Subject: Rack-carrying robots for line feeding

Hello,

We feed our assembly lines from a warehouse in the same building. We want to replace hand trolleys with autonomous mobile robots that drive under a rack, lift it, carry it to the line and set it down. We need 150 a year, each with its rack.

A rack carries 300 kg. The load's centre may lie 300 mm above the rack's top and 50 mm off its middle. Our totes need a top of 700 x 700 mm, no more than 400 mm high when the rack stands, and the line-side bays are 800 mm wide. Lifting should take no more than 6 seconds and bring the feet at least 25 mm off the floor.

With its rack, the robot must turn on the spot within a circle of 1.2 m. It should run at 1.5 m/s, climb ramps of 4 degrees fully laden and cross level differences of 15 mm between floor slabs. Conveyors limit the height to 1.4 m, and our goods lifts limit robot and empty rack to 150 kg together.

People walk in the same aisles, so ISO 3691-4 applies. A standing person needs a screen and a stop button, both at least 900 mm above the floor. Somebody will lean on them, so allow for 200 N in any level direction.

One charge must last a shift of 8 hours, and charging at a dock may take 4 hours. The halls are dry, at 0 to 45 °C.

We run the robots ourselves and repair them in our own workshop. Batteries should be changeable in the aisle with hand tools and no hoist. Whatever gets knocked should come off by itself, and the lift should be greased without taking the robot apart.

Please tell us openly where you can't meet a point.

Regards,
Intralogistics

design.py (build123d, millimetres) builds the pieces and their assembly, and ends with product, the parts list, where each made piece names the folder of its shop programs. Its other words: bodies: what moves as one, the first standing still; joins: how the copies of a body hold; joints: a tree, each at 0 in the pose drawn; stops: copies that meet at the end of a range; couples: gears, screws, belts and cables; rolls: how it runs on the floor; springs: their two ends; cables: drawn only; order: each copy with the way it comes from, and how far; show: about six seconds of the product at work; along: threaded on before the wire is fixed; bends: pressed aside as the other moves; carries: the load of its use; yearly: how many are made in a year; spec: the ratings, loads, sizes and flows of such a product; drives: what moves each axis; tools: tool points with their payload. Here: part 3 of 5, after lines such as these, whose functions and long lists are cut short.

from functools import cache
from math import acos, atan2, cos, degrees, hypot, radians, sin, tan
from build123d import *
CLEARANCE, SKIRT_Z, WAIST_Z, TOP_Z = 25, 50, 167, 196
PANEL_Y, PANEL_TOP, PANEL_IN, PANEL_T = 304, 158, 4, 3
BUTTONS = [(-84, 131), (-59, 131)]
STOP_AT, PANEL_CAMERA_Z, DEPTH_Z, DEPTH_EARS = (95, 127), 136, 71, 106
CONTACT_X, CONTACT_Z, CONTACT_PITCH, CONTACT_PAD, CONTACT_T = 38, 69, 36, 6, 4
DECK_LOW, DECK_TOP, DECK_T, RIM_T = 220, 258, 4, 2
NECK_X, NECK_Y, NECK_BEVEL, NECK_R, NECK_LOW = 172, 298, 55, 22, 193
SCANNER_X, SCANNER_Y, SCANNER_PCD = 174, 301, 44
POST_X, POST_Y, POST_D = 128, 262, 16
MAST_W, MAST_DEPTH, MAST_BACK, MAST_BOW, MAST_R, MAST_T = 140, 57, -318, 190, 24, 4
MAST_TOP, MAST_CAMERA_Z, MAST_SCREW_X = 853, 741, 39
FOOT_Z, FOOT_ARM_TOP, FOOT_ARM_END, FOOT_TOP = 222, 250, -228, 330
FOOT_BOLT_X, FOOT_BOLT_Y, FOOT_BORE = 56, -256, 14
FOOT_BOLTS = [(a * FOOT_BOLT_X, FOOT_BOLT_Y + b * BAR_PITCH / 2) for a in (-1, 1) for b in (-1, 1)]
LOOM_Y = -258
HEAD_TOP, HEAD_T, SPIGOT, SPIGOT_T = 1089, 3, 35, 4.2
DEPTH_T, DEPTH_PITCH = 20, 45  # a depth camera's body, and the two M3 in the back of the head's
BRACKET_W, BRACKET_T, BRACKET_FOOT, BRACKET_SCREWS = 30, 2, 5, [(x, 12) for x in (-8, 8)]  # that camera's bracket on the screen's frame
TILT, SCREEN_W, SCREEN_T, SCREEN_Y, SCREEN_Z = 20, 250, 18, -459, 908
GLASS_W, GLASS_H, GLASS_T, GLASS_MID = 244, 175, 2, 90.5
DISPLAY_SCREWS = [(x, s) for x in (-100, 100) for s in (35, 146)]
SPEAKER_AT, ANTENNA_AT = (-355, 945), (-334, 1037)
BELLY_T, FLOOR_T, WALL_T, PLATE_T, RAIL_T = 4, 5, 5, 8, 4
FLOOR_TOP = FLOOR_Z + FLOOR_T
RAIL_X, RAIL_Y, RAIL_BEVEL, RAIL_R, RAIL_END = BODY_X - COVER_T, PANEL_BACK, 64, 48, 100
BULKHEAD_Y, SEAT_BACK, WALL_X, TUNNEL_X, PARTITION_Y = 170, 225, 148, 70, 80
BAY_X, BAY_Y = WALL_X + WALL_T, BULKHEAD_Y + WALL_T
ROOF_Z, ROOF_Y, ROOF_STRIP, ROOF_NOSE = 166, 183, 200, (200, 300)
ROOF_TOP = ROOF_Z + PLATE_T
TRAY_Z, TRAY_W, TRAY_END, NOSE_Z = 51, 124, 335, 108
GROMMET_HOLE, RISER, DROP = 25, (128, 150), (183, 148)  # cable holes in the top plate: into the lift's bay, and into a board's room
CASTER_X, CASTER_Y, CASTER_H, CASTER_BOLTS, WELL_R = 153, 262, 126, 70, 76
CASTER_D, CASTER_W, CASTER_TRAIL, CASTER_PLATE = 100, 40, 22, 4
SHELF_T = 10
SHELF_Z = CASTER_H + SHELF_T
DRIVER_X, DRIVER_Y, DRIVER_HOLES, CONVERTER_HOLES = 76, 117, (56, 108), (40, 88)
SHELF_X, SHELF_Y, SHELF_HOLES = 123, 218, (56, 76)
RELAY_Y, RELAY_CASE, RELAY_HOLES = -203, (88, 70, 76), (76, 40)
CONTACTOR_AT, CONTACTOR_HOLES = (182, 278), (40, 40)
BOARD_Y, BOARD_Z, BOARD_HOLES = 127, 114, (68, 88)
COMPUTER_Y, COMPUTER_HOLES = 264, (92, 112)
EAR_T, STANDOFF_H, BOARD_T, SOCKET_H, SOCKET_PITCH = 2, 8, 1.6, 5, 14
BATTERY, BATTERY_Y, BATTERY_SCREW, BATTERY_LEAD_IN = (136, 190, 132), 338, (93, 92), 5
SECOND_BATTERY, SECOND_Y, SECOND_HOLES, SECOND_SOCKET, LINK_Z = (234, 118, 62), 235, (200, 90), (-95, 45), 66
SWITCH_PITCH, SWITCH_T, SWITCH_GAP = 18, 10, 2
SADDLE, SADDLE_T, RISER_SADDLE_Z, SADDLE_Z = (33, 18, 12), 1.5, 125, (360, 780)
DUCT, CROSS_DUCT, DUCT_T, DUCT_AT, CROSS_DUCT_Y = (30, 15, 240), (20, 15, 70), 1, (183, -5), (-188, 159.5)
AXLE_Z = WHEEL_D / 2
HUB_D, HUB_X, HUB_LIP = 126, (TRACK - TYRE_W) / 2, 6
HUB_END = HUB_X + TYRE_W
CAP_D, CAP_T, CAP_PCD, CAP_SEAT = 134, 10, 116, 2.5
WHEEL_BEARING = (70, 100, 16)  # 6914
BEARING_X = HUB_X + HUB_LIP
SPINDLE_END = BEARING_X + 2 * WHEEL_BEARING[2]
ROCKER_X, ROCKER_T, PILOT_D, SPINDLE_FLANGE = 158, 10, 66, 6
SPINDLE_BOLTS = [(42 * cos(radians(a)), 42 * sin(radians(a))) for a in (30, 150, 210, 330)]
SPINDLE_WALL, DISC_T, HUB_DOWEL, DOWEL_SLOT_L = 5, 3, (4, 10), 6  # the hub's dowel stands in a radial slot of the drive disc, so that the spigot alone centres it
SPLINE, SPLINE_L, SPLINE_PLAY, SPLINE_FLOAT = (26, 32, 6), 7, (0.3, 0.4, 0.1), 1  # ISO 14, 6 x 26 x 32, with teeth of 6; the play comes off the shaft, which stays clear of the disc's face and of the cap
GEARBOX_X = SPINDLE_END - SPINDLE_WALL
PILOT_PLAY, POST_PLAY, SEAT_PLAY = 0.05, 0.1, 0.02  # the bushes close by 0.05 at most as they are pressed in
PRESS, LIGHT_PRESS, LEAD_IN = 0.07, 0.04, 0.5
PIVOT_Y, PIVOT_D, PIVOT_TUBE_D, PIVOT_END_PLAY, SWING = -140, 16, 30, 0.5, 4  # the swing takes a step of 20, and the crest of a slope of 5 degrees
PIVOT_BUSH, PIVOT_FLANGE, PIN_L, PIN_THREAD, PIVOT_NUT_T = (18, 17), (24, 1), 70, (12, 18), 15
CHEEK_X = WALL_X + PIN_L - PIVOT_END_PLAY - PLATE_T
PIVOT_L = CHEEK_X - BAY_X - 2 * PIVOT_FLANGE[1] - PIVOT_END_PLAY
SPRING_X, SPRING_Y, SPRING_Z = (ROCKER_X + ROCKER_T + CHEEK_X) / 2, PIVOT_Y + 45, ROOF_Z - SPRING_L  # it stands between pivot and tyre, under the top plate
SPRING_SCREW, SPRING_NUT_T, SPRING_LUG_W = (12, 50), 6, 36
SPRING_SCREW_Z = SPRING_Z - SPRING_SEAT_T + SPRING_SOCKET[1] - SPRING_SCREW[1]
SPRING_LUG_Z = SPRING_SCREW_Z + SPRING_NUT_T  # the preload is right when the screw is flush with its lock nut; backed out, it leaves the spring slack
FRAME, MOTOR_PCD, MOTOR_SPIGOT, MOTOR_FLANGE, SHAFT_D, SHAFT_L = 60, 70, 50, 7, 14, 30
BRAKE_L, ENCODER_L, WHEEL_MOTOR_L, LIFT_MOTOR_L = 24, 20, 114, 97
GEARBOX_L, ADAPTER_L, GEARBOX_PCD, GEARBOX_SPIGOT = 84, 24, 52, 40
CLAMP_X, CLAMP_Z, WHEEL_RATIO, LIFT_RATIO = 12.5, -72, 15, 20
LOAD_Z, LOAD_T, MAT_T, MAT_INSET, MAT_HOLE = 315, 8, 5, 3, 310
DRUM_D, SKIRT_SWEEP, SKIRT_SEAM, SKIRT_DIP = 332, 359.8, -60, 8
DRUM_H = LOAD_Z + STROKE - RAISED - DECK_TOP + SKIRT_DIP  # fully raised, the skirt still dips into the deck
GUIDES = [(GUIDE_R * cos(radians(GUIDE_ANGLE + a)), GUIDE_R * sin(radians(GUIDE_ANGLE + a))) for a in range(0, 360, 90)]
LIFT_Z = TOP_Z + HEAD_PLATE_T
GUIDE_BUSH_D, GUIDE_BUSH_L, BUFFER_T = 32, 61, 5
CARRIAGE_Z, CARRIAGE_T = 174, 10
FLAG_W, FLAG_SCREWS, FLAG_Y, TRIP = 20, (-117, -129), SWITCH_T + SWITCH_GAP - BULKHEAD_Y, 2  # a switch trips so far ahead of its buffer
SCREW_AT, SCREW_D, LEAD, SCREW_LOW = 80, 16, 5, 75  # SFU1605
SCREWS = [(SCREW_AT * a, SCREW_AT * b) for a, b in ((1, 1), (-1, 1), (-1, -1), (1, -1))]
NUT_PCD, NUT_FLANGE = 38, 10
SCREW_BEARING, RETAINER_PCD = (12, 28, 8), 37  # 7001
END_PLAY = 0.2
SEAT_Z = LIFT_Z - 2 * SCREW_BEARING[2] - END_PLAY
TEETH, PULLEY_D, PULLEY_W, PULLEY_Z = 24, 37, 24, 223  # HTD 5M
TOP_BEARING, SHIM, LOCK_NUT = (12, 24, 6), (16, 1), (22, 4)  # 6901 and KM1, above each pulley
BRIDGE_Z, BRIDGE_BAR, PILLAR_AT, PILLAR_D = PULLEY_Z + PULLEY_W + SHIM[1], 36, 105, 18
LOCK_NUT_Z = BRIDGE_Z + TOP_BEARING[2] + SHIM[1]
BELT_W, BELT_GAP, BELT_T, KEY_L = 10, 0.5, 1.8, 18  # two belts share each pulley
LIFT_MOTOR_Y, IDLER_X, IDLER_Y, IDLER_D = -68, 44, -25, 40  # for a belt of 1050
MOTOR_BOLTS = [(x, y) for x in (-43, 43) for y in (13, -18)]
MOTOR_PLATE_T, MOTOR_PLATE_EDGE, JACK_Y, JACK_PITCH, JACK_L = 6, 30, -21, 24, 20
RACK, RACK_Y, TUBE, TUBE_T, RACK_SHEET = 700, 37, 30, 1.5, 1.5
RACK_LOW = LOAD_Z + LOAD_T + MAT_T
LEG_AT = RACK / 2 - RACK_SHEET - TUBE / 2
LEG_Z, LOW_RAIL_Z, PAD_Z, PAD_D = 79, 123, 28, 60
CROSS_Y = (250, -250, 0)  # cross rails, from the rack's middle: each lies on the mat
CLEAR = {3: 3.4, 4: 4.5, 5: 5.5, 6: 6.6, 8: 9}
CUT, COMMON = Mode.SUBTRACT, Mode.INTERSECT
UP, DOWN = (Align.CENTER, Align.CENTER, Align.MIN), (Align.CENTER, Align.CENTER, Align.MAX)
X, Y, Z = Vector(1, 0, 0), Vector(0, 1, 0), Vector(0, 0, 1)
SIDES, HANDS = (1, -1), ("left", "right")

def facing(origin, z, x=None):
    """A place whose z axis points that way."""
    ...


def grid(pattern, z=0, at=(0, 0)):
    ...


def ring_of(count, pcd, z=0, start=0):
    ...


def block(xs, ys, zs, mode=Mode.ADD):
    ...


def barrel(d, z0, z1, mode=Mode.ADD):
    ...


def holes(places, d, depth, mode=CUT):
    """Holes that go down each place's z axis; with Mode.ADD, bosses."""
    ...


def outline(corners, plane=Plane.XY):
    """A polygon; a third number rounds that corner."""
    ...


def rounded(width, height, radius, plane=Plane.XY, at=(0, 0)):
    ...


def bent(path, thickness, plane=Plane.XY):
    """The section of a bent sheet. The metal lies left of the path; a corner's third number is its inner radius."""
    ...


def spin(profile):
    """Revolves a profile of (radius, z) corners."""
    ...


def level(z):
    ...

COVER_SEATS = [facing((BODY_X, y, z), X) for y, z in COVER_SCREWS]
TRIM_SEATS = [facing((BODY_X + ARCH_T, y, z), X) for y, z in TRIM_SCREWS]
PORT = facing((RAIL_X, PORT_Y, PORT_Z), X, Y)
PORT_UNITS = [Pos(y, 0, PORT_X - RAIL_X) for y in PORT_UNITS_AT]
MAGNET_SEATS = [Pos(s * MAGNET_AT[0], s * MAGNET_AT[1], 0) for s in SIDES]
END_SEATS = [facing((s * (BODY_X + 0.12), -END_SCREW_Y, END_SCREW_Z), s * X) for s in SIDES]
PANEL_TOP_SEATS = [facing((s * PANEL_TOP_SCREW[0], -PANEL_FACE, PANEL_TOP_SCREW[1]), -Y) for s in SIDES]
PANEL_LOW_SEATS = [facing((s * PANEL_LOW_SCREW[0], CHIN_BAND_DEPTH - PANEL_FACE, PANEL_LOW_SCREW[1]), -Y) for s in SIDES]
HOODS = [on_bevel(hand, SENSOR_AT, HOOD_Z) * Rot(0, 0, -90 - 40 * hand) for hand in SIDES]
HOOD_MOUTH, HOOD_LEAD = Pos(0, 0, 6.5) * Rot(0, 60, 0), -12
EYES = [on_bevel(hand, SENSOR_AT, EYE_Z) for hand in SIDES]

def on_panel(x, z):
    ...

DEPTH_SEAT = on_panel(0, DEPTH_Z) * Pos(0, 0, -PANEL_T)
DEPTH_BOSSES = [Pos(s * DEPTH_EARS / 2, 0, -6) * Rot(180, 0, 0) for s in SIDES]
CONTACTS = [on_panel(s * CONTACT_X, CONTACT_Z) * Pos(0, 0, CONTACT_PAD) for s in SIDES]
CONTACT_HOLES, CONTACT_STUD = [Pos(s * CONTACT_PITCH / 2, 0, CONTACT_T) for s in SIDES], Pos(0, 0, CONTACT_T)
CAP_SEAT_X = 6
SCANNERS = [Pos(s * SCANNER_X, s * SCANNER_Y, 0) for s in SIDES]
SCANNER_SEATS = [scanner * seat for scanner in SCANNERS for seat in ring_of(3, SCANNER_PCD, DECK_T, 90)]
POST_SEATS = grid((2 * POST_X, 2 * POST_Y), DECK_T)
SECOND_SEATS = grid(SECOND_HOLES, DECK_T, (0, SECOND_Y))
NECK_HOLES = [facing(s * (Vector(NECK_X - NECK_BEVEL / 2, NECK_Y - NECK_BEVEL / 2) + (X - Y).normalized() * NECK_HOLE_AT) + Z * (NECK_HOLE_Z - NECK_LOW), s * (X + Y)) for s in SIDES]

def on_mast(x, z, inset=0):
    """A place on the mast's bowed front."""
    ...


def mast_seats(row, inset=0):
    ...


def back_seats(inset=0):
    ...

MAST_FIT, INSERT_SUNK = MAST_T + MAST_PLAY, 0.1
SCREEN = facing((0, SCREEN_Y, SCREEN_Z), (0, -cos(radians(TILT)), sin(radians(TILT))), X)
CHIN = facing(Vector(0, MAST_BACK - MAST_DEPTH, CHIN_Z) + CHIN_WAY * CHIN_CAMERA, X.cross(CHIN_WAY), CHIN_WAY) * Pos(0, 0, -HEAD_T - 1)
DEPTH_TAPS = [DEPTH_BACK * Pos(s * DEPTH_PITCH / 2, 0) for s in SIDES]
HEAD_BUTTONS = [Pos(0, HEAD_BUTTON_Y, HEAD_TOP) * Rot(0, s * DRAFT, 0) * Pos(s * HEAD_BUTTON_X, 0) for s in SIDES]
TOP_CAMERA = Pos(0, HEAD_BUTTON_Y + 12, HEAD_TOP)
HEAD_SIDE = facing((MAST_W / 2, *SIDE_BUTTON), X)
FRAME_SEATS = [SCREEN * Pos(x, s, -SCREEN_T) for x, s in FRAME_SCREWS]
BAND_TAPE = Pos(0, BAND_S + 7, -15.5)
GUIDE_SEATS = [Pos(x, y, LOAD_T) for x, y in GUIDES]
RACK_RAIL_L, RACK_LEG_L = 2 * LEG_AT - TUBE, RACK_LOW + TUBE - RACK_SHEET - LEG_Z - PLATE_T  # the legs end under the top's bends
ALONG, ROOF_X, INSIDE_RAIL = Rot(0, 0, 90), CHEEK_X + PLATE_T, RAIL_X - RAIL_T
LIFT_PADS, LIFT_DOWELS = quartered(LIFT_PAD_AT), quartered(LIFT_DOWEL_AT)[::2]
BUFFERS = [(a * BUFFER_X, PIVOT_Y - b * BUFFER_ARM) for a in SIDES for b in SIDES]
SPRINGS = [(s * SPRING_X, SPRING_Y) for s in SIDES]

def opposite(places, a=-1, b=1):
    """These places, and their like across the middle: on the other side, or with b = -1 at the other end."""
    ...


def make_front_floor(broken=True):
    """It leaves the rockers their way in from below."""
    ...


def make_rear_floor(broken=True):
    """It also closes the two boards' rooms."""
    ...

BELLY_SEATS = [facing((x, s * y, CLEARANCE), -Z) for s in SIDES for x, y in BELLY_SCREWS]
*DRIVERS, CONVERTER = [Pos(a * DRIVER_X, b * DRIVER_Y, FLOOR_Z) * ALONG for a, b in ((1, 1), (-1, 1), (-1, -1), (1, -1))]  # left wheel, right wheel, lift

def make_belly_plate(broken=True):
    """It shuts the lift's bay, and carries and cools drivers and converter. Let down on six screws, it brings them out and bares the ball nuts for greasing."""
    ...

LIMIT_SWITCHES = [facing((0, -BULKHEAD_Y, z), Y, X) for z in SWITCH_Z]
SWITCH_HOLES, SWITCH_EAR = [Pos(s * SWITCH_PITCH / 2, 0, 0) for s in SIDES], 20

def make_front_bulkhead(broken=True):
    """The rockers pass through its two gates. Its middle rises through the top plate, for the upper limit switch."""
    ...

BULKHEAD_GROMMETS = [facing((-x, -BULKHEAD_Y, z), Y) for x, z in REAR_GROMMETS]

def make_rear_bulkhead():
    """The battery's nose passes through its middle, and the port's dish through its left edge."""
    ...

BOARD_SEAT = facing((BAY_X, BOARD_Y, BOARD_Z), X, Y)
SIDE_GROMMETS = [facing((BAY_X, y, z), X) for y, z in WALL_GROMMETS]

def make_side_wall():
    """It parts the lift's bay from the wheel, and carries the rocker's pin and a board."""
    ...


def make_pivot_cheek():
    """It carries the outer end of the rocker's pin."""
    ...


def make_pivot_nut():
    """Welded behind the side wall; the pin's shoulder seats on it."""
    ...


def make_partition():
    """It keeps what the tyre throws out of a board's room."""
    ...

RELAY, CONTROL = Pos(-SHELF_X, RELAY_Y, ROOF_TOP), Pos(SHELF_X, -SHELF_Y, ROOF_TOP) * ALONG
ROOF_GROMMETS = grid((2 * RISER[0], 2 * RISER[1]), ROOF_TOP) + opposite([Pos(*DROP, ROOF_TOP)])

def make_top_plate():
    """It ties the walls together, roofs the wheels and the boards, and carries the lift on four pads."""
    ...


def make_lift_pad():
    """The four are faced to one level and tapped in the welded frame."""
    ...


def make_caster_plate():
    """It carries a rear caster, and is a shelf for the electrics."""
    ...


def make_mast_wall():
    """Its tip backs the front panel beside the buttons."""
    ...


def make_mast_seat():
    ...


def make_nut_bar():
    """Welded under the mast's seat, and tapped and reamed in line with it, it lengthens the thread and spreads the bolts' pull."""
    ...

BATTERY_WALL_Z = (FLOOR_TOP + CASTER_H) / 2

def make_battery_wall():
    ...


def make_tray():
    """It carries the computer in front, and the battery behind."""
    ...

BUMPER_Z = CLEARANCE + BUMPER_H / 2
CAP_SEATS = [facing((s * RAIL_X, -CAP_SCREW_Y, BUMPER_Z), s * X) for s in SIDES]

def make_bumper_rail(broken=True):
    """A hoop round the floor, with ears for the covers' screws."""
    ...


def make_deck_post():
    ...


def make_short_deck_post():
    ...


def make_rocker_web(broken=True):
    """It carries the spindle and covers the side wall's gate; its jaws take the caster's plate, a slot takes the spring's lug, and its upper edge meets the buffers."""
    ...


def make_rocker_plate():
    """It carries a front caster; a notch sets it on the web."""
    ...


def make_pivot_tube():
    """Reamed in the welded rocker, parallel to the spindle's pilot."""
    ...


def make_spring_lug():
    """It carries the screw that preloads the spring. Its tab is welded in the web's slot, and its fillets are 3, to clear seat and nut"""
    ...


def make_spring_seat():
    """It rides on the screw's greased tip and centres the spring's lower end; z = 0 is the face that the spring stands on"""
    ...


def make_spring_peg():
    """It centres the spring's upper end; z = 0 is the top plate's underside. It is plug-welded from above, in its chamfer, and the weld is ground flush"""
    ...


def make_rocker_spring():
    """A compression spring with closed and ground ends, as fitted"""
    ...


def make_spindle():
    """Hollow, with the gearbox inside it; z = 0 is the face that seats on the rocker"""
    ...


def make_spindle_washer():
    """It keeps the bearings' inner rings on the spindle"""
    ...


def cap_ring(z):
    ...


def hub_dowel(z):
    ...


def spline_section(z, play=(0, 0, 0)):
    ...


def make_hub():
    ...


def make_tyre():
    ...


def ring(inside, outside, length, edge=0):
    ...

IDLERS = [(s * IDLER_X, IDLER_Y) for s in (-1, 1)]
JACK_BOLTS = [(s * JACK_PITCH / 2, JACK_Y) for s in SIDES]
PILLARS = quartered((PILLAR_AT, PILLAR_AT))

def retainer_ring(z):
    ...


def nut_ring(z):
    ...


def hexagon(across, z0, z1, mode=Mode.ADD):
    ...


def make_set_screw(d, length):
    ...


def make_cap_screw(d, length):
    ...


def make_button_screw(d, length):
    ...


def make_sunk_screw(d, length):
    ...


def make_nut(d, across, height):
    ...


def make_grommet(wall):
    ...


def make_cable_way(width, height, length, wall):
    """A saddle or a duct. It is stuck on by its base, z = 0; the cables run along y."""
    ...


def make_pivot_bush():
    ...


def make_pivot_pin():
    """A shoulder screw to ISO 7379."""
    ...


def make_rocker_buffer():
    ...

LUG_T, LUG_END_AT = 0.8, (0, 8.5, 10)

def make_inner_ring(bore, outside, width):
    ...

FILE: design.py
@cache
def make_outer_ring(bore, outside, width):
    return ring(bore + 0.32 * (outside - bore) + 0.6, outside, width, 0.3)


# Bought parts: motors and gearboxes. The shaft points to +z from the mounting face

def motor_section(z):
    return outline([(*tuple(Vector(FRAME / 2, y).rotate(Axis.Z, turn))[:2],) for turn in range(0, 360, 90) for y in (-13, 13)], level(z))


def motor_ring(z):
    return ring_of(4, MOTOR_PCD, z, 45)


@cache
def make_motor(length):
    """Flange and stator; brake and encoder follow behind it."""
    back = BRAKE_L + ENCODER_L - length
    with BuildPart() as motor:
        extrude(rounded(FRAME, FRAME, 4), -MOTOR_FLANGE)
        extrude(motor_section(0), back)
        barrel(MOTOR_SPIGOT - PILOT_PLAY, 0, 3)
        barrel(SHAFT_D + 0.2, back, 3, CUT)
        barrel(35, back + 9, -12, CUT)
        holes(motor_ring(0), CLEAR[5], MOTOR_FLANGE)
        block((FRAME / 2, FRAME / 2 + 10), (-8, 8), (back + 2, back + 20))  # power and brake socket
    return motor.part


@cache
def make_rotor(length):
    with BuildPart() as rotor:
        barrel(SHAFT_D, ENCODER_L - 10 - length, SHAFT_L)
        barrel(34, BRAKE_L + ENCODER_L + 10 - length, -13)
        barrel(44, ENCODER_L + 5 - length, ENCODER_L + 8 - length)  # brake disc
    return rotor.part


@cache
def make_brake():
    with BuildPart() as brake:
        extrude(motor_section(0), BRAKE_L)
        barrel(SHAFT_D + 1, 0, BRAKE_L, CUT)
        barrel(46, 4.7, 8.3, CUT)
    return brake.part


@cache
def make_encoder():
    with BuildPart() as encoder:
        extrude(motor_section(0), ENCODER_L)
        barrel(40, 8, ENCODER_L, CUT)
        block((FRAME / 2, FRAME / 2 + 10), (-7, 7), (3, 17))  # socket
    return encoder.part


CLAMP_SEAT = facing((CLAMP_X, 5, CLAMP_Z), Y)


@cache
def make_gearbox():
    with BuildPart() as gearbox:
        barrel(FRAME, ADAPTER_L - GEARBOX_L, 0)
        extrude(rounded(FRAME, FRAME, 4, level(-GEARBOX_L)), ADAPTER_L)
        barrel(GEARBOX_SPIGOT - PILOT_PLAY, 0, 3)
        barrel(36.2, -16, 3, CUT)
        barrel(46, -48, -16, CUT)
        barrel(28, -GEARBOX_L, -48, CUT)
        barrel(40, -GEARBOX_L, CLAMP_Z + 8, CUT)
        holes([CLAMP_SEAT * Pos(0, 0, FRAME / 2)], 8, FRAME / 2)  # for the clamp screw's key
        barrel(MOTOR_SPIGOT, -GEARBOX_L, 4 - GEARBOX_L, CUT)
        holes(ring_of(4, GEARBOX_PCD, 0, 45), 5, 12)
        holes(motor_ring(12 - GEARBOX_L), 5, 12)
    return gearbox.part


@cache
def make_sun():
    """The gearbox's input: a clamping hub for the motor's shaft, and the sun pinion."""
    with BuildPart() as sun:
        barrel(27, 6 - GEARBOX_L, -50)
        barrel(12, -50, -30)
        barrel(38, CLAMP_Z - 6, CLAMP_Z + 6)
        barrel(SHAFT_D, -GEARBOX_L, SHAFT_L + 1 - GEARBOX_L, CUT)
        block((0, FRAME), (-0.5, 0.5), (-GEARBOX_L, SHAFT_L + 1 - GEARBOX_L), CUT)
        holes([CLAMP_SEAT * Pos(0, 0, 15)], 7.5, 15)
        holes([CLAMP_SEAT], CLEAR[4], 5)
        holes([CLAMP_SEAT], 4, 25)
    return sun.part

def planet_carrier(reach):
    barrel(45, -47, -17)
    barrel(36, -17, reach)
    barrel(13, -47, -29, CUT)


KEY_Z = PULLEY_Z + (PULLEY_W - KEY_L) / 2


@cache
def make_output_spline():
    shoulder = HUB_END - GEARBOX_X - SPLINE_FLOAT
    with BuildPart() as output:
        planet_carrier(shoulder)
        extrude(spline_section(shoulder, SPLINE_PLAY), SPLINE_FLOAT + SPLINE_L)
        chamfer(output.faces().sort_by(Axis.Z)[-1].edges(), LEAD_IN)
    return output.part


def keyway(d, key, z0, z1, tight=LIGHT_PRESS):
    """To DIN 6885: tight in a shaft, and sliding in a hub."""
    block((d / 2 - 0.6 * key, d / 2 + 0.45 * key), ((tight - key) / 2, (key - tight) / 2), (z0, z1), CUT)


@cache
def make_output_shaft():
    with BuildPart() as output:
        planet_carrier(3)
        barrel(17, 3, PULLEY_Z - LIFT_Z)
        barrel(SHAFT_D, 3, PULLEY_Z + PULLEY_W - LIFT_Z)
        keyway(SHAFT_D, 5, KEY_Z - LIFT_Z, KEY_Z + KEY_L - LIFT_Z)
        holes([Pos(0, 0, PULLEY_Z + PULLEY_W - LIFT_Z)], 5, 12)
    return output.part


# Bought parts: lift and casters

SCREW_TOP = LOCK_NUT_Z + LOCK_NUT[1] + 0.5 - SEAT_Z


@cache
def make_ball_screw():
    """z = 0 is the shoulder under the bearings; the journal ends in M12 x 1."""
    with BuildPart() as screw:
        barrel(SCREW_D, SCREW_LOW - SEAT_Z, 0)
        barrel(SCREW_BEARING[0], 0, SCREW_TOP)
        keyway(SCREW_BEARING[0], 4, KEY_Z - SEAT_Z, KEY_Z + KEY_L - SEAT_Z)
    return screw.part


@cache
def make_lock_nut():
    d, height = LOCK_NUT
    with BuildPart() as nut:
        add(ring(SCREW_BEARING[0], d, height))
        with Locations(*ring_of(4, d)):
            Box(4, 3, height, align=UP, mode=CUT)
    return nut.part


@cache
def make_ball_nut():
    with BuildPart() as nut:
        barrel(48, -NUT_FLANGE, 0)
        block((-24, 24), (-20, 20), (-NUT_FLANGE, 0), COMMON)
        barrel(28, -42, 0)
        barrel(SCREW_D + 0.1, -42, 0, CUT)
        holes(nut_ring(0) + ring_of(2, NUT_PCD), CLEAR[5], NUT_FLANGE)
    return nut.part


@cache
def make_pulley(bore, key):
    with BuildPart() as pulley:
        barrel(PULLEY_D, 0, PULLEY_W)
        holes(ring_of(TEETH, PULLEY_D - 1.2, PULLEY_W), 3.1, PULLEY_W)
        for z in (0, PULLEY_W - 1.5):
            barrel(PULLEY_D + 6, z, z + 1.5)
        barrel(bore, 0, PULLEY_W, CUT)
        keyway(bore, key, 0, PULLEY_W, 0)
    return pulley.part


def belt_loop(grow):
    """A line round the pulleys, grow outside their tips. The idlers lie outside it."""
    pulley, idler = PULLEY_D / 2 + grow, grow - BELT_T - IDLER_D / 2
    wheels = [(SCREWS[2], pulley), (IDLERS[0], idler), ((0, LIFT_MOTOR_Y), pulley), (IDLERS[1], idler), *((at, pulley) for at in SCREWS[3:] + SCREWS[:2])]
    spans = []
    for (a, ra), (b, rb) in zip(wheels, wheels[1:] + wheels[:1]):
        way = Vector(*b) - Vector(*a)
        out = way.normalized().rotate(Axis.Z, -degrees(acos((ra - rb) / way.length)))
        spans.append((Vector(*a) + out * ra, Vector(*b) + out * rb))
    with BuildSketch() as loop:
        with BuildLine():
            for (start, end), (following, _) in zip(spans, spans[1:] + spans[:1]):
                Line(start, end)
                TangentArc(end, following, tangent=end - start)
        make_face()
    return loop.sketch


@cache
def make_belt():
    with BuildPart() as belt:
        extrude(belt_loop(BELT_T), BELT_W)
        extrude(belt_loop(0), BELT_W, mode=CUT)
    return belt.part


@cache
def make_idler():
    with BuildPart() as idler:
        barrel(IDLER_D, 0.5, PULLEY_W - 0.5)
        barrel(14.2, 0, PULLEY_W, CUT)
        barrel(18.2, 3.9, PULLEY_W - 3.9, CUT)
    return idler.part


@cache
def make_idler_core():
    with BuildPart() as core:
        barrel(14, 0, PULLEY_W)
        barrel(18, 4, PULLEY_W - 4)
        barrel(8.1, 0, PULLEY_W, CUT)
    return core.part


CASTER_AXLE = facing((0, CASTER_TRAIL, CASTER_D / 2 - CASTER_H), X)


@cache
def make_caster_top():
    with BuildPart() as top:
        extrude(rounded(CASTER_BOLTS + 20, CASTER_BOLTS + 20, 8), -CASTER_PLATE)
        barrel(60, -14, 0)
        barrel(50.2, -11.1, -5.9, CUT)
        barrel(36.2, -14, -11, CUT)
        holes(grid((CASTER_BOLTS, CASTER_BOLTS)), CLEAR[8], CASTER_PLATE)
    return top.part


@cache
def make_caster_fork():
    y, z = CASTER_TRAIL, CASTER_D / 2 - CASTER_H
    with BuildPart() as fork:
        barrel(50, -11, -6)
        barrel(36, -15, -11)
        barrel(60, -21, -14.5)
        extrude(outline([(-24, -20), (y - 12, z - 16, 14), (y + 17, z - 16, 14), (28, -20)], Plane.YZ), 5, both=True)
        holes([CASTER_AXLE * Pos(0, 0, 5)], 12.1, 10)
    return fork.part


@cache
def make_caster_wheel():
    r = CASTER_D / 2
    half = [(0, CASTER_W / 2 - 2), (r - 12, CASTER_W / 2 - 2), (r - 10, CASTER_W / 2), (r, CASTER_W / 2, 3), (r, 5.3, 3), (6, 5.3)]
    with BuildPart() as wheel:
        spin(half + [(c[0], -c[1], *c[2:]) for c in reversed(half)])
    return wheel.part


@cache
def make_levelling_foot():
    with BuildPart() as foot:
        spin([(0, 0), (PAD_D / 2, 0, 3), (PAD_D / 2, 20, 3), (12, 30), (0, 30)])
        hexagon(17, 30, 36)
        barrel(12, 36, 85)
    return foot.part


# Bought parts: electrics. Panel units have z = 0 on the panel's face, and their body behind it

def panel_unit(head, thread, length):
    """head: the profile in front of the panel, from its rim to the axis."""
    with BuildPart() as unit:
        spin([(0, -length), (thread / 2, -length), (thread / 2, 0), *head])
    return unit.part


@cache
def make_metal_button():
    return panel_unit([(9, 0), (9, 1), (7.5, 2), (6, 2), (6, 1.5), (5.6, 1.5), (5.6, 2.2), (0, 2.2)], 16, 26)


@cache
def make_port_unit(bore):
    return panel_unit([(9.5, 0), (9.5, 2), (8, 2), (8, 9), (bore / 2, 9), (bore / 2, 3), (0, 3)], 16, 18)


@cache
def make_button_base(collar, height, thread):
    return panel_unit([(collar / 2, 0), (collar / 2, height, 1), (0, height)], thread, 36)


@cache
def make_stop_knob(d):
    with BuildPart() as knob:
        spin([(0, 0), (d / 2 - 5, 0), (d / 2 - 1, 4), (d / 2, 16, 4), (0, 17)])
    return knob.part


@cache
def make_go_knob():
    with BuildPart() as knob:
        spin([(0, 0), (19, 0), (19, 2.5), (9, 9, 22), (0, 9)])
    return knob.part


@cache
def make_camera(barrel_d):
    r = barrel_d / 2
    return panel_unit([(r + 1.5, 0), (r + 1.5, 1, 0.6), (r - 1.5, 1), (r - 3, -1), (0, -0.3)], barrel_d, 20)


@cache
def make_floor_sensor():
    with BuildPart() as sensor:
        barrel(6, -6, -1)
    return sensor.part


@cache
def make_edge_sensor():
    with BuildPart() as sensor:
        extrude(rounded(16, 11, 2), -4)
        holes([Pos(x, 0, 0) for x in (-3, 3)], 3, 0.5)
    return sensor.part


def depth_camera(length, window):
    with BuildPart() as camera:
        extrude(rounded(length, 24, 8), -DEPTH_T)
        extrude(rounded(*window, window[1] / 2), 1.5)
        holes([Pos(k * window[0] / 3.2, 0, 1.5) for k in (-1, 0, 1)], 9, 1)
    return camera.part


@cache
def make_front_depth_camera():
    with BuildPart() as camera:
        add(depth_camera(90, (84, 18)))
        extrude(rounded(DEPTH_EARS + 8, 10, 3, level(DEPTH_BOSSES[0].position.Z)), -EAR_T)
        holes([boss * Pos(0, 0, EAR_T) for boss in DEPTH_BOSSES], CLEAR[3], EAR_T)
    return camera.part


@cache
def make_head_depth_camera():
    with BuildPart() as camera:
        add(depth_camera(64, (61, 17)))
        holes(DEPTH_TAPS, 3, 6)
    return camera.part


SCANNER_H = DECK_TOP - DECK_T - DECK_LOW


@cache
def make_scanner():
    """It hangs under the deck, with its window in the slot."""
    with BuildPart() as scanner:
        barrel(56, -SCANNER_H, 0)
        holes(ring_of(3, SCANNER_PCD, 0, 90), 3, 8)
    return scanner.part


@cache
def make_scanner_window():
    with BuildPart() as window:
        spin([(0, 0), (23, 0), (20.5, TOP_Z + 1 - DECK_LOW), (0, TOP_Z + 1 - DECK_LOW)])
    return window.part


@cache
def make_screen_glass():
    with BuildPart() as glass:
        extrude(rounded(GLASS_W, GLASS_H, 5.7, at=(0, GLASS_MID)), -GLASS_T)
    return glass.part


DISPLAY_SOCKETS = [Pos((a - 2) * SOCKET_PITCH, GLASS_MID + b * SOCKET_PITCH / 2, -GLASS_T - 28 - SOCKET_H) for b in SIDES for a in range(5)]


@cache
def make_display():
    with BuildPart() as display:
        extrude(rounded(229, 149, 2, level(-GLASS_T), (0, GLASS_MID)), -8)
        extrude(rounded(90, 80, 4, level(-GLASS_T), (0, GLASS_MID)), -28)  # its computer
        with Locations(*DISPLAY_SOCKETS):
            Box(12, 12, SOCKET_H, align=UP)
        studs = [Pos(x, s, HEAD_T - SCREEN_T) * Rot(180, 0, 0) for x, s in DISPLAY_SCREWS]
        holes(studs, 8, 8, Mode.ADD)
        holes(studs, 3, 7)
    return display.part


@cache
def make_speaker():
    with BuildPart() as speaker:
        spin([(0, 3), (15, 0.5), (17, 0), (20, 0), (20, 3), (11, 9), (11, 16), (0, 16)])
    return speaker.part


@cache
def make_limit_switch():
    with BuildPart() as switch:
        Box(SWITCH_PITCH + 10, 14, SWITCH_T, align=UP)
        holes([at * Pos(0, 0, SWITCH_T) for at in SWITCH_HOLES], 6.2, 4)
        holes([at * Pos(0, 0, SWITCH_T) for at in SWITCH_HOLES], CLEAR[3], SWITCH_T)
    return switch.part


UNITS = {  # screws, width, height, grooves between the fins, and columns and rows of sockets on top
    "Servo driver": (DRIVER_HOLES, 60, 30, 6, (1, 6)), "Converter": (CONVERTER_HOLES, 46, 28, 4, (1, 3)), "Computer": (COMPUTER_HOLES, 104, 48, 12, (2, 5)),
    "Router": (SHELF_HOLES, 52, 28, 0, (1, 3)), "Brake chopper": (SHELF_HOLES, 60, 28, 6, (1, 1))}


def socket_tops(name):
    _, _, height, _, (columns, rows) = UNITS[name]
    return [Pos((a - (columns - 1) / 2) * SOCKET_PITCH, (b - (rows - 1) / 2) * SOCKET_PITCH, height + SOCKET_H) for a in range(columns) for b in range(rows)]


@cache
def make_unit(name):
    """A case on a foot plate with four holes."""
    pattern, width, height, grooves, (columns, _) = UNITS[name]
    length = pattern[1] - 14
    with BuildPart() as unit:
        extrude(rounded(pattern[0] + 12, pattern[1] + 10, 3), EAR_T)
        extrude(rounded(width, length, 3), height)
        for x in ((k - (grooves - 1) / 2) * 8 for k in range(grooves)):
            if abs(x) > columns * SOCKET_PITCH / 2:
                block((x - 2.5, x + 2.5), (-length / 2, length / 2), (height - 6, height), CUT)
        with Locations(*socket_tops(name)):
            Box(12, 12, SOCKET_H, align=DOWN)
        holes(grid(pattern, EAR_T), CLEAR[4], EAR_T)
    return unit.part


RELAY_SOCKETS = [facing(way * (size / 2 + SOCKET_H) + (Z.cross(way) * column + Z * row) * SOCKET_PITCH + Z * (RELAY_CASE[2] / 2 - 4), way, Z)
                 for way, size, columns in ((X, RELAY_CASE[0], (-1, 0, 1)), (Y, RELAY_CASE[1], (-1, 0, 1)), (-Y, RELAY_CASE[1], (1, 2))) for row in (0, 1) for column in columns]


@cache
def make_safety_relay():
    """Its sockets face the robot's middle, its rear and its front; the screws lie in wells."""
    width, length, height = RELAY_CASE
    with BuildPart() as relay:
        extrude(rounded(width, length, 3), height)
        with Locations(*RELAY_SOCKETS):
            Box(12, 12, SOCKET_H, align=DOWN)
        holes(grid(RELAY_HOLES, height), 9, height - EAR_T)
        holes(grid(RELAY_HOLES, EAR_T), CLEAR[4], EAR_T)
    return relay.part


@cache
def make_contactor():
    with BuildPart() as contactor:
        extrude(rounded(CONTACTOR_HOLES[0] + 10, CONTACTOR_HOLES[1] + 10, 3), EAR_T)
        barrel(42, 0, 40)
        holes([Pos(0, s * 11, 48) for s in SIDES], 9, 8, Mode.ADD)
        holes(grid(CONTACTOR_HOLES, EAR_T), CLEAR[4], EAR_T)
    return contactor.part


BATTERY_SEATS = [facing((s * BATTERY_SCREW[0], EAR_T, BATTERY_SCREW[1] - TRAY_Z), Y) for s in SIDES]


@cache
def make_battery():
    """It slides in along -y, up to the ears of its face plate; its chamfered nose rides from the bumper rail up onto the tray."""
    width, length, height = BATTERY
    ear = BATTERY_SCREW[1] - TRAY_Z
    with BuildPart() as battery:
        extrude(rounded(width, height, BATTERY_LEAD_IN + 1, Plane.XZ, (0, height / 2)), length)
        chamfer(battery.faces().sort_by(Axis.Y)[0].edges(), BATTERY_LEAD_IN)
        extrude(rounded(2 * BATTERY_SCREW[0] + 20, 24, 4, Plane.XZ, (0, ear)), -EAR_T)
        extrude(bent([(-20, 0), (-20, 14, 3), (60, 14, 3), (60, 0)][::-1], 3, level(height - 30)), 14)  # handle
        block((-62, -32), (0, 12), (height - 36, height - 14))  # socket
        block((-62, -32), (0, 12), (LINK_Z - 9, LINK_Z + 9))  # for the second pack
        holes(BATTERY_SEATS, CLEAR[5], EAR_T)
    return battery.part


@cache
def make_second_battery():
    """It hangs under the deck, inside the neck."""
    width, length, height = SECOND_BATTERY
    with BuildPart() as battery:
        extrude(rounded(width, length, 12), -height)
        holes([Pos(*SECOND_SOCKET, -height)], 18, SOCKET_H, Mode.ADD)
        holes(grid(SECOND_HOLES), 4, 10)
    return battery.part


# Where the copies stand. The left side (+x) or the front end comes first; the other is the same, turned about z

HERE, TURN, FLIP = Location(), Rot(0, 0, 180), Rot(180, 0, 0)


def both(*places):
    return [turn * place for turn in (HERE, TURN) for place in places]


def each(places, inner):
    return [place * at for place in places for at in inner]


def out(places, distance):
    return each(places, [Pos(0, 0, distance)])


def axle(x):
    return both(facing((x, 0, AXLE_Z), X, Y))


def at_height(points, z):
    return [Pos(x, y, z) for x, y in points]


def across(inner, thickness):
    """A flat piece that is drawn on the left, and the same moved to the right."""
    return [HERE, Pos(-2 * inner - thickness, 0, 0)]


def pivot(x, way=1):
    return [facing((s * x, PIVOT_Y, AXLE_Z), s * way * X) for s in SIDES]


CASTERS = grid((2 * CASTER_X, 2 * CASTER_Y), CASTER_H)
SHELVES = each([Pos(0, 0, CASTER_H + SHELF_T / 2)], [HERE, Rot(0, 180, 0)])
PIVOT_TUBE_X = (BAY_X + CHEEK_X - PIVOT_L) / 2
WHEEL_MOTORS = [axle(GEARBOX_X - GEARBOX_L)[0], axle(GEARBOX_X - GEARBOX_L)[1] * TURN]  # both sockets face the rear
LIFT_GEARBOX = Pos(0, LIFT_MOTOR_Y, LIFT_Z)
LIFT_MOTOR = LIFT_GEARBOX * Pos(0, 0, -GEARBOX_L) * Rot(0, 0, -90)
MOTOR_ENDS = out(WHEEL_MOTORS, -WHEEL_MOTOR_L) + out([LIFT_MOTOR], -LIFT_MOTOR_L)
CHARGE, POWER = BOARD_SEAT, facing((-BAY_X, BOARD_Y, BOARD_Z), -X, -Y)
COMPUTER, CONTACTOR = Pos(0, -COMPUTER_Y, TRAY_Z), Pos(-CONTACTOR_AT[0], CONTACTOR_AT[1], SHELF_Z) * ALONG
ROUTER, CHOPPER = [Pos(s * SHELF_X, SHELF_Y, SHELF_Z) * ALONG for s in SIDES]
STANDOFFS = each([POWER, CHARGE], grid(BOARD_HOLES)) + each([CONTROL], grid(SHELF_HOLES))
DECK, LOAD, BATTERY_PLACE = Pos(0, 0, DECK_TOP - DECK_T), Pos(0, 0, LOAD_Z), Pos(0, BATTERY_Y, TRAY_Z)
LEGS = [(a * LEG_AT, RACK_Y + b * LEG_AT) for a in SIDES for b in SIDES]
FRONT_STOP, PANEL_CAMERA, MAST_CAMERA = on_panel(*STOP_AT), on_panel(0, PANEL_CAMERA_Z), on_mast(0, MAST_CAMERA_Z)
METAL_BUTTONS = [on_panel(*at) for at in BUTTONS] + [HEAD_SIDE]
CAMERA_BOSSES = each([DEPTH_SEAT], DEPTH_BOSSES)
CONTACT_SEATS, CONTACT_STUDS = (each([TURN * seat for seat in CONTACTS], places) for places in (CONTACT_HOLES, [CONTACT_STUD]))
CONTACT_WASHERS, STUD_NUTS = each(out(CONTACT_SEATS, -CONTACT_T - PANEL_T), [FLIP]), each(out(CONTACT_STUDS, -CONTACT_T), [FLIP])
STOP_COLLAR, HEAD_COLLAR, GO_STEM, NUT_T, CONTACT_NUT_T, WASHER_T, WAVE_T = 6, 7, 18, 4, 3.2, 0.8, 0.5

PLACES = {
    "Front floor": [HERE],
    "Rear floor": [TURN],
    "Front bulkhead": [HERE],
    "Rear bulkhead": [TURN],
    "Side wall": across(WALL_X, WALL_T),
    "Pivot cheek": across(CHEEK_X, PLATE_T),
    "Pivot nut": pivot(WALL_X, -1),
    "Partition": [HERE, Pos(0, 2 * PARTITION_Y + WALL_T) * TURN],
    "Top plate": [HERE],
    "Lift pad": at_height(LIFT_PADS, ROOF_TOP),
    "Caster plate": SHELVES,
    "Mast wall": across(TUNNEL_X, WALL_T),
    "Mast seat": [HERE],
    "Nut bar": [Pos(s * FOOT_BOLT_X, FOOT_BOLT_Y, FOOT_Z - WALL_T - PLATE_T) * Rot(0, 0, -90 * s) for s in SIDES],
    "Battery wall": each([Pos(0, 0, BATTERY_WALL_Z)], [HERE, Rot(0, 180, 0)]),
    "Tray": both(HERE),
    "Bumper rail": both(HERE),
    "Deck post": opposite([Pos(POST_X, POST_Y, CASTER_H)]),
    "Short deck post": opposite([Pos(POST_X, -POST_Y, ROOF_Z)]),
    "Belly plate": [HERE],
    "Belly screw with thread lock": BELLY_SEATS,
    "Grommet": out(each([TURN], BULKHEAD_GROMMETS) + each(across(WALL_X, WALL_T), SIDE_GROMMETS) + [Pos(0, LOOM_Y, FOOT_Z)], -WALL_T),
    "Roof grommet": out(ROOF_GROMMETS, -PLATE_T),
    "Neck grommet": out(each([Pos(0, 0, NECK_LOW)], NECK_HOLES), -RIM_T),
    "Cable saddle": [facing((a * RISER[0], b * BULKHEAD_Y, RISER_SADDLE_Z), -b * Y, X) for b in SIDES for a in SIDES],
    "Side duct": opposite([Pos(*DUCT_AT, ROOF_TOP)]),
    "Cross duct": [Pos(0, y, z) * ALONG for y, z in zip(CROSS_DUCT_Y, (ROOF_TOP, FLOOR_TOP))],
    "Caster top": CASTERS,
    "Caster fork": CASTERS,
    "Caster wheel": each(CASTERS, [CASTER_AXLE]),
    "Caster bolt with thread lock": each(each(CASTERS, grid((CASTER_BOLTS, CASTER_BOLTS), -CASTER_PLATE)), [FLIP]),
    "Rocker web": across(ROCKER_X, ROCKER_T),
    "Rocker plate": SHELVES,
    "Pivot tube": pivot(PIVOT_TUBE_X),
    "Pivot bush": [at for pair in zip(pivot(PIVOT_TUBE_X, -1), pivot(PIVOT_TUBE_X + PIVOT_L)) for at in pair],
    "Pivot pin with thread lock": pivot(WALL_X + PIN_L),
    "Rocker buffer": at_height(BUFFERS, ROOF_Z),
    "Spring peg": at_height(SPRINGS, ROOF_Z),
    "Spring lug": [at * turn for at, turn in zip(at_height(SPRINGS, SPRING_LUG_Z), (HERE, TURN))],
    "Spring screw": each(at_height(SPRINGS, SPRING_SCREW_Z), [FLIP]),
    "Spring nut": each(at_height(SPRINGS, SPRING_LUG_Z), [FLIP]),
    "Spring seat": at_height(SPRINGS, SPRING_Z),
    "Rocker spring": at_height(SPRINGS, SPRING_Z),
    "Spindle": axle(ROCKER_X + ROCKER_T),
    "Spindle bolt": each(axle(ROCKER_X), each(at_height(SPINDLE_BOLTS, 0), [FLIP])),
    "Wheel bearing inner": each(axle(BEARING_X), [HERE, Pos(0, 0, WHEEL_BEARING[2])]),
    "Wheel bearing outer": each(axle(BEARING_X), [HERE, Pos(0, 0, WHEEL_BEARING[2])]),
    "Spindle washer": axle(SPINDLE_END),
    "Wheel gearbox screw": each(axle(SPINDLE_END), ring_of(4, GEARBOX_PCD, DISC_T, 45)),
    "Hub": axle(HUB_X),
    "Tyre": axle(HUB_X),
    "Hub dowel": each(axle(HUB_END + DISC_T), hub_dowel(-HUB_DOWEL[1])),
    "Drive disc": axle(HUB_END),
    "Hub cap": axle(HUB_END + DISC_T),
    "Hub cap screw": each(axle(HUB_END + DISC_T), cap_ring(CAP_SEAT)),
    "Wheel gearbox": axle(GEARBOX_X),
    "Wheel gearbox sun": axle(GEARBOX_X),
    "Wheel gearbox output": axle(GEARBOX_X),
    "Wheel clamp screw": each(axle(GEARBOX_X), [CLAMP_SEAT]),
    "Wheel motor": WHEEL_MOTORS,
    "Wheel rotor": WHEEL_MOTORS,
    "Wheel brake": out(MOTOR_ENDS[:2], ENCODER_L),
    "Wheel encoder": MOTOR_ENDS[:2],
    "Wheel motor screw": each(WHEEL_MOTORS, each(motor_ring(-MOTOR_FLANGE), [FLIP])),
    "Head plate": [Pos(0, 0, TOP_Z)],
    "Head plate bolt": at_height(LIFT_PADS, LIFT_Z),
    "Lift dowel": at_height(LIFT_DOWELS, ROOF_Z),
    "Guide bush": at_height(GUIDES, TOP_Z),
    "Guide post": at_height(GUIDES, CARRIAGE_Z + CARRIAGE_T),
    "Upper buffer": at_height(GUIDES, CARRIAGE_Z + CARRIAGE_T),
    "Lower buffer": at_height(GUIDES, TOP_Z + GUIDE_BUSH_L),
    "Post bolt": each(at_height(GUIDES, CARRIAGE_Z), [FLIP]),
    "Carriage": [Pos(0, 0, CARRIAGE_Z)],
    "Switch flag": [Pos(0, 0, CARRIAGE_Z)],
    "Flag screw": [Pos(0, y, CARRIAGE_Z - PLATE_T) * FLIP for y in FLAG_SCREWS],
    "Ball screw": at_height(SCREWS, SEAT_Z),
    "Ball nut": at_height(SCREWS, CARRIAGE_Z),
    "Ball nut screw": each(at_height(SCREWS, CARRIAGE_Z), each(nut_ring(-NUT_FLANGE), [FLIP])),
    "Screw bearing inner": each(at_height(SCREWS, SEAT_Z), [HERE, Pos(0, 0, SCREW_BEARING[2])]),
    "Screw bearing outer": each(at_height(SCREWS, SEAT_Z), [HERE, Pos(0, 0, SCREW_BEARING[2])]),
    "Bearing retainer": at_height(SCREWS, LIFT_Z),
    "Retainer screw": each(at_height(SCREWS, LIFT_Z), retainer_ring(DISC_T)),
    "Pulley spacer": at_height(SCREWS, LIFT_Z - END_PLAY),
    "Screw key": each(at_height(SCREWS, KEY_Z), [Pos(SCREW_BEARING[0] / 2 - 0.4, 0)]),
    "Screw pulley": at_height(SCREWS, PULLEY_Z),
    "Bridge pillar": at_height(PILLARS, LIFT_Z),
    "Bearing bridge": [Pos(0, 0, BRIDGE_Z)],
    "Bridge screw": at_height(PILLARS, BRIDGE_Z + TOP_BEARING[2]),
    "Top bearing inner": at_height(SCREWS, BRIDGE_Z),
    "Top bearing outer": at_height(SCREWS, BRIDGE_Z),
    "Lower shim": at_height(SCREWS, BRIDGE_Z - SHIM[1]),
    "Upper shim": at_height(SCREWS, LOCK_NUT_Z - SHIM[1]),
    "Pulley nut": at_height(SCREWS, LOCK_NUT_Z),
    "Motor plate": [LIFT_GEARBOX],
    "Motor plate bolt": each([LIFT_GEARBOX], at_height(MOTOR_BOLTS, MOTOR_PLATE_T)),
    "Jack block": [Pos(0, 0, LIFT_Z)],
    "Jack block bolt": at_height(JACK_BOLTS, LIFT_Z + PLATE_T),
    "Jack screw with thread lock": [facing((0, LIFT_MOTOR_Y + MOTOR_PLATE_EDGE + JACK_L, LIFT_Z + PLATE_T / 2), Y)],
    "Lift gearbox": [LIFT_GEARBOX],
    "Lift gearbox sun": [LIFT_GEARBOX],
    "Lift gearbox output": [LIFT_GEARBOX],
    "Lift gearbox screw": each([LIFT_GEARBOX], ring_of(4, GEARBOX_PCD, MOTOR_PLATE_T, 45)),
    "Lift clamp screw": [LIFT_GEARBOX * CLAMP_SEAT],
    "Lift motor": [LIFT_MOTOR],
    "Lift rotor": [LIFT_MOTOR],
    "Lift brake": out(MOTOR_ENDS[2:], ENCODER_L),
    "Lift encoder": MOTOR_ENDS[2:],
    "Lift motor screw": each([LIFT_MOTOR], each(motor_ring(-MOTOR_FLANGE), [FLIP])),
    "Drive key": [Pos(SHAFT_D / 2 - 0.5, LIFT_MOTOR_Y, KEY_Z)],
    "Drive pulley": [Pos(0, LIFT_MOTOR_Y, PULLEY_Z)],
    "Pulley washer": [Pos(0, LIFT_MOTOR_Y, PULLEY_Z + PULLEY_W)],
    "Pulley screw": [Pos(0, LIFT_MOTOR_Y, PULLEY_Z + PULLEY_W + 2)],
    "Idler spacer": at_height(IDLERS, LIFT_Z),
    "Idler core": at_height(IDLERS, PULLEY_Z),
    "Idler": at_height(IDLERS, PULLEY_Z),
    "Idler bolt": at_height(IDLERS, PULLEY_Z + PULLEY_W),
    "Belt": [Pos(0, 0, PULLEY_Z + PULLEY_W / 2 + z) for z in (-BELT_W - BELT_GAP / 2, BELT_GAP / 2)],
    "Limit switch": LIMIT_SWITCHES,
    "Switch screw": out(each(LIMIT_SWITCHES, SWITCH_HOLES), SWITCH_T - 4),
    "Load plate": [LOAD],
    "Lift skirt": [Pos(0, 0, LOAD_Z - DRUM_H) * Rot(0, 0, SKIRT_SEAM)],
    "Load plate screw": each([LOAD], GUIDE_SEATS),
    "Load mat": out([LOAD], LOAD_T),
    "Servo driver": DRIVERS,
    "Converter": [CONVERTER],
    "Computer": [COMPUTER],
    "Router": [ROUTER],
    "Safety relay": [RELAY],
    "Brake chopper": [CHOPPER],
    "Contactor": [CONTACTOR],
    "Driver screw with thread lock": each(DRIVERS, grid(DRIVER_HOLES, EAR_T)) + each([CONVERTER], grid(CONVERTER_HOLES, EAR_T)),
    "Unit screw with thread lock": each([COMPUTER], grid(COMPUTER_HOLES, EAR_T)) + each([ROUTER, CHOPPER], grid(SHELF_HOLES, EAR_T))
                                   + each([RELAY], grid(RELAY_HOLES, EAR_T)) + each([CONTACTOR], grid(CONTACTOR_HOLES, EAR_T)),
    "Standoff": STANDOFFS,
    "Power board": out([POWER], STANDOFF_H),
    "Charge board": out([CHARGE], STANDOFF_H),
    "Control board": out([CONTROL], STANDOFF_H),
    "Board screw": out(STANDOFFS, STANDOFF_H + BOARD_T),
    "Battery": [BATTERY_PLACE],
    "Battery screw with thread lock": each([BATTERY_PLACE], BATTERY_SEATS),
    "Second battery": [DECK * Pos(0, SECOND_Y)],
    "Second battery screw with thread lock": each([DECK], SECOND_SEATS),
    "Deck": [DECK],
    "Deck rim": each([Pos(0, 0, (DECK_TOP - DECK_T + DECK_LOW) / 2)], [HERE, Rot(0, 180, 0)]),
    "Deck neck": [Pos(0, 0, NECK_LOW)],
    "Mast collar": [Pos(0, 0, DECK_TOP)],
    "Deck screw": each([DECK], POST_SEATS),
    "Laser scanner": each([DECK], SCANNERS),
    "Scanner window": out(each([DECK], SCANNERS), -SCANNER_H),
    "Scanner screw": each([DECK], SCANNER_SEATS),
    "Mast foot": [HERE],
    "Foot bolt": at_height(FOOT_BOLTS, FOOT_ARM_TOP - 10),

    "Foot dowel": opposite([Pos(FOOT_BOLT_X, FOOT_BOLT_Y, FOOT_Z - WALL_T - PLATE_T)]),
    "Mast": [HERE],
    "Mast saddle": [facing((0, MAST_BACK - MAST_T, z), -Y, X) for z in SADDLE_Z],
    "Mast bolt with thread lock": mast_seats(0) + back_seats(),
    "Mast screw with thread lock": mast_seats(1),
    "Head screw": mast_seats(2),
    "Head insert": mast_seats(2, MAST_T + INSERT_SUNK),
    "Left head shell": [HERE],
    "Right head shell": [HERE],
    "Screen frame": [SCREEN],
    "Frame insert": FRAME_SEATS,
    "Frame screw": out(FRAME_SEATS, HEAD_T),
    "Screen glass": [SCREEN],
    "Display": [SCREEN],
    "Display screw": each(each([SCREEN], at_height(DISPLAY_SCREWS, -SCREEN_T)), [FLIP]),
    "Light band": [SCREEN],
    "Band LED tape": [SCREEN * BAND_TAPE],
    "Head stop button": HEAD_BUTTONS[:1],
    "Head stop knob": out(HEAD_BUTTONS[:1], HEAD_COLLAR),
    "Go button": HEAD_BUTTONS[1:],
    "Go knob": out(HEAD_BUTTONS[1:], GO_STEM),
    "Top camera": [TOP_CAMERA],
    "Mast camera": [MAST_CAMERA],
    "Side button": METAL_BUTTONS[2:],
    "Head nut": out(HEAD_BUTTONS + [TOP_CAMERA * Pos(0, 0, -0.1), HEAD_SIDE], -HEAD_T - NUT_T),
    "Mast camera nut": out([MAST_CAMERA], -MAST_T - NUT_T - 0.25),
    "Head depth camera": [CHIN],
    "Camera bracket": [SCREEN],
    "Head camera screw": out(each([CHIN], DEPTH_TAPS), BRACKET_T),
    "Bracket screw": each([SCREEN], at_height(BRACKET_SCREWS, HEAD_T - SCREEN_T)),
    "Speaker": [facing((HEAD_T - MAST_W / 2, *SPEAKER_AT), X)],
    "Antenna": [facing((s * (MAST_W / 2 - HEAD_T), *ANTENNA_AT), -s * X, Z) for s in SIDES],
    "Port cover": [HERE],
    "Side cover": [TURN],
    "Arch trim": both(HERE),
    "Trim screw": both(*TRIM_SEATS),
    "Side cover screw with thread lock": both(*COVER_SEATS),
    "Port box": [PORT],
    "Port flap": [PORT],
    "Flap magnet": out(each([PORT], MAGNET_SEATS), -3),
    "Main switch": each([PORT], PORT_UNITS[:1]),
    "Charging socket": each([PORT], PORT_UNITS[1:]),
    "Port nut": out(each([PORT], PORT_UNITS), -PANEL_T - NUT_T),
    "End cover": both(HERE),
    "End cover screw": both(*END_SEATS),
    "Panel insert": out(both(*PANEL_TOP_SEATS), -PANEL_T),
    "Front panel": [HERE],
    "Rear panel": [TURN],
    "Panel top screw": both(*PANEL_TOP_SEATS),
    "Panel low screw": both(*PANEL_LOW_SEATS),
    "Light strip": both(HERE),
    "LED tape": both(HERE),
    "Sensor hood": both(*HOODS),
    "Floor sensor": each(both(*HOODS), [HOOD_MOUTH]),
    "Edge sensor": both(*[eye * Pos(hand * PANEL_T, 0, -PANEL_T) for hand, eye in zip(SIDES, EYES)]),
    "Panel button": METAL_BUTTONS[:2],
    "Button nut": out(METAL_BUTTONS[:2], -PANEL_T - NUT_T),
    "Front stop button": [FRONT_STOP],
    "Front stop knob": out([FRONT_STOP], STOP_COLLAR),
    "Stop nut": out([FRONT_STOP], -PANEL_T - NUT_T),
    "Panel camera": [PANEL_CAMERA],
    "Panel camera nut": out([PANEL_CAMERA], -PANEL_T - NUT_T),
    "Front depth camera": [DEPTH_SEAT],
    "Front camera insert": CAMERA_BOSSES,
    "Front camera screw": out(CAMERA_BOSSES, EAR_T),
    "Dock contact": [TURN * seat for seat in CONTACTS],
    "Contact screw": CONTACT_SEATS + CONTACT_STUDS,
    "Contact washer": CONTACT_WASHERS,
    "Contact nut": out(CONTACT_WASHERS, WASHER_T) + STUD_NUTS,
    "Cable lug": out(STUD_NUTS, CONTACT_NUT_T),
    "Lug washer": out(STUD_NUTS, CONTACT_NUT_T + LUG_T),
    "Lug nut": out(STUD_NUTS, CONTACT_NUT_T + LUG_T + WAVE_T),
    "Bumper": both(Pos(0, 0, BUMPER_Z)),
    "Bumper cap": both(*each([Pos(RAIL_X, 0, BUMPER_Z)], [HERE, FLIP])),
    "Bumper cap screw": out(both(*CAP_SEATS), CAP_SEAT_X),
    "Rack top": [Pos(0, RACK_Y, RACK_LOW + TUBE + RACK_SHEET)],
    "Rack rail": [facing((s * LEG_AT, RACK_Y, z), Y, X) for z in (RACK_LOW + TUBE / 2, LOW_RAIL_Z) for s in SIDES]
                 + [facing((0, RACK_Y + y, RACK_LOW + TUBE / 2), X, Y) for y in (LEG_AT, -LEG_AT, *CROSS_Y)],
    "Rack leg": at_height(LEGS, LEG_Z + PLATE_T + RACK_LEG_L / 2),
    "Foot plate": at_height(LEGS, LEG_Z),
    "Levelling foot": at_height(LEGS, PAD_Z),
    "Foot nut": at_height(LEGS, LEG_Z - 10.8),
}

if __name__ == "__main__":
    assembly = Compound(children=[
        *[at * make_front_floor() for at in PLACES["Front floor"]],  # Front floor
        *[at * make_rear_floor() for at in PLACES["Rear floor"]],  # Rear floor
        *[at * make_front_bulkhead() for at in PLACES["Front bulkhead"]],  # Front bulkhead
        *[at * make_rear_bulkhead() for at in PLACES["Rear bulkhead"]],  # Rear bulkhead
        *[at * make_side_wall() for at in PLACES["Side wall"]],  # Side wall
        *[at * make_pivot_cheek() for at in PLACES["Pivot cheek"]],  # Pivot cheek
        *[at * make_pivot_nut() for at in PLACES["Pivot nut"]],  # Pivot nut
        *[at * make_partition() for at in PLACES["Partition"]],  # Partition
        *[at * make_top_plate() for at in PLACES["Top plate"]],  # Top plate
        *[at * make_lift_pad() for at in PLACES["Lift pad"]],  # Lift pad
        *[at * make_caster_plate() for at in PLACES["Caster plate"]],  # Caster plate
        *[at * make_mast_wall() for at in PLACES["Mast wall"]],  # Mast wall
        *[at * make_mast_seat() for at in PLACES["Mast seat"]],  # Mast seat
        *[at * make_nut_bar() for at in PLACES["Nut bar"]],  # Nut bar
        *[at * make_battery_wall() for at in PLACES["Battery wall"]],  # Battery wall
        *[at * make_tray() for at in PLACES["Tray"]],  # Tray
        *[at * make_bumper_rail() for at in PLACES["Bumper rail"]],  # Bumper rail
        *[at * make_deck_post() for at in PLACES["Deck post"]],  # Deck post
        *[at * make_short_deck_post() for at in PLACES["Short deck post"]],  # Short deck post
        *[at * make_belly_plate() for at in PLACES["Belly plate"]],  # Belly plate
        *[at * make_sunk_screw(5, 10) for at in PLACES["Belly screw with thread lock"]],  # Belly screw with thread lock
        *[at * make_grommet(WALL_T) for at in PLACES["Grommet"]],  # Grommet
        *[at * make_grommet(PLATE_T) for at in PLACES["Roof grommet"]],  # Roof grommet
        *[at * make_grommet(RIM_T) for at in PLACES["Neck grommet"]],  # Neck grommet
        *[at * make_cable_way(*DUCT, DUCT_T) for at in PLACES["Side duct"]],  # Side duct
        *[at * make_cable_way(*CROSS_DUCT, DUCT_T) for at in PLACES["Cross duct"]],  # Cross duct
        *[at * make_cable_way(*SADDLE, SADDLE_T) for at in PLACES["Cable saddle"]],  # Cable saddle
        *[at * make_cable_way(*SADDLE, SADDLE_T) for at in PLACES["Mast saddle"]],  # Mast saddle
        *[at * make_caster_top() for at in PLACES["Caster top"]],  # Caster top
        *[at * make_caster_fork() for at in PLACES["Caster fork"]],  # Caster fork
        *[at * make_caster_wheel() for at in PLACES["Caster wheel"]],  # Caster wheel
        *[at * make_cap_screw(8, 12) for at in PLACES["Caster bolt with thread lock"]],  # Caster bolt with thread lock
        *[at * make_rocker_web() for at in PLACES["Rocker web"]],  # Rocker web
        *[at * make_rocker_plate() for at in PLACES["Rocker plate"]],  # Rocker plate
        *[at * make_pivot_tube() for at in PLACES["Pivot tube"]],  # Pivot tube
        *[at * make_pivot_bush() for at in PLACES["Pivot bush"]],  # Pivot bush
        *[at * make_pivot_pin() for at in PLACES["Pivot pin with thread lock"]],  # Pivot pin with thread lock
        *[at * make_rocker_buffer() for at in PLACES["Rocker buffer"]],  # Rocker buffer
        *[at * make_spring_peg() for at in PLACES["Spring peg"]],  # Spring peg
        *[at * make_spring_lug() for at in PLACES["Spring lug"]],  # Spring lug
        *[at * make_set_screw(*SPRING_SCREW) for at in PLACES["Spring screw"]],  # Spring screw
        *[at * make_nut(SPRING_SCREW[0], 18, SPRING_NUT_T) for at in PLACES["Spring nut"]],  # Spring nut
        *[at * make_spring_seat() for at in PLACES["Spring seat"]],  # Spring seat
        *[at * make_rocker_spring() for at in PLACES["Rocker spring"]],  # Rocker spring
        *[at * make_spindle() for at in PLACES["Spindle"]],  # Spindle
        *[at * make_cap_screw(5, 16) for at in PLACES["Spindle bolt"]],  # Spindle bolt
        *[at * make_inner_ring(*WHEEL_BEARING) for at in PLACES["Wheel bearing inner"]],  # Wheel bearing inner
        *[at * make_outer_ring(*WHEEL_BEARING) for at in PLACES["Wheel bearing outer"]],  # Wheel bearing outer
        *[at * make_spindle_washer() for at in PLACES["Spindle washer"]],  # Spindle washer
        *[at * make_button_screw(5, 16) for at in PLACES["Wheel gearbox screw"]],  # Wheel gearbox screw
        *[at * make_hub() for at in PLACES["Hub"]],  # Hub
        *[at * make_tyre() for at in PLACES["Tyre"]],  # Tyre
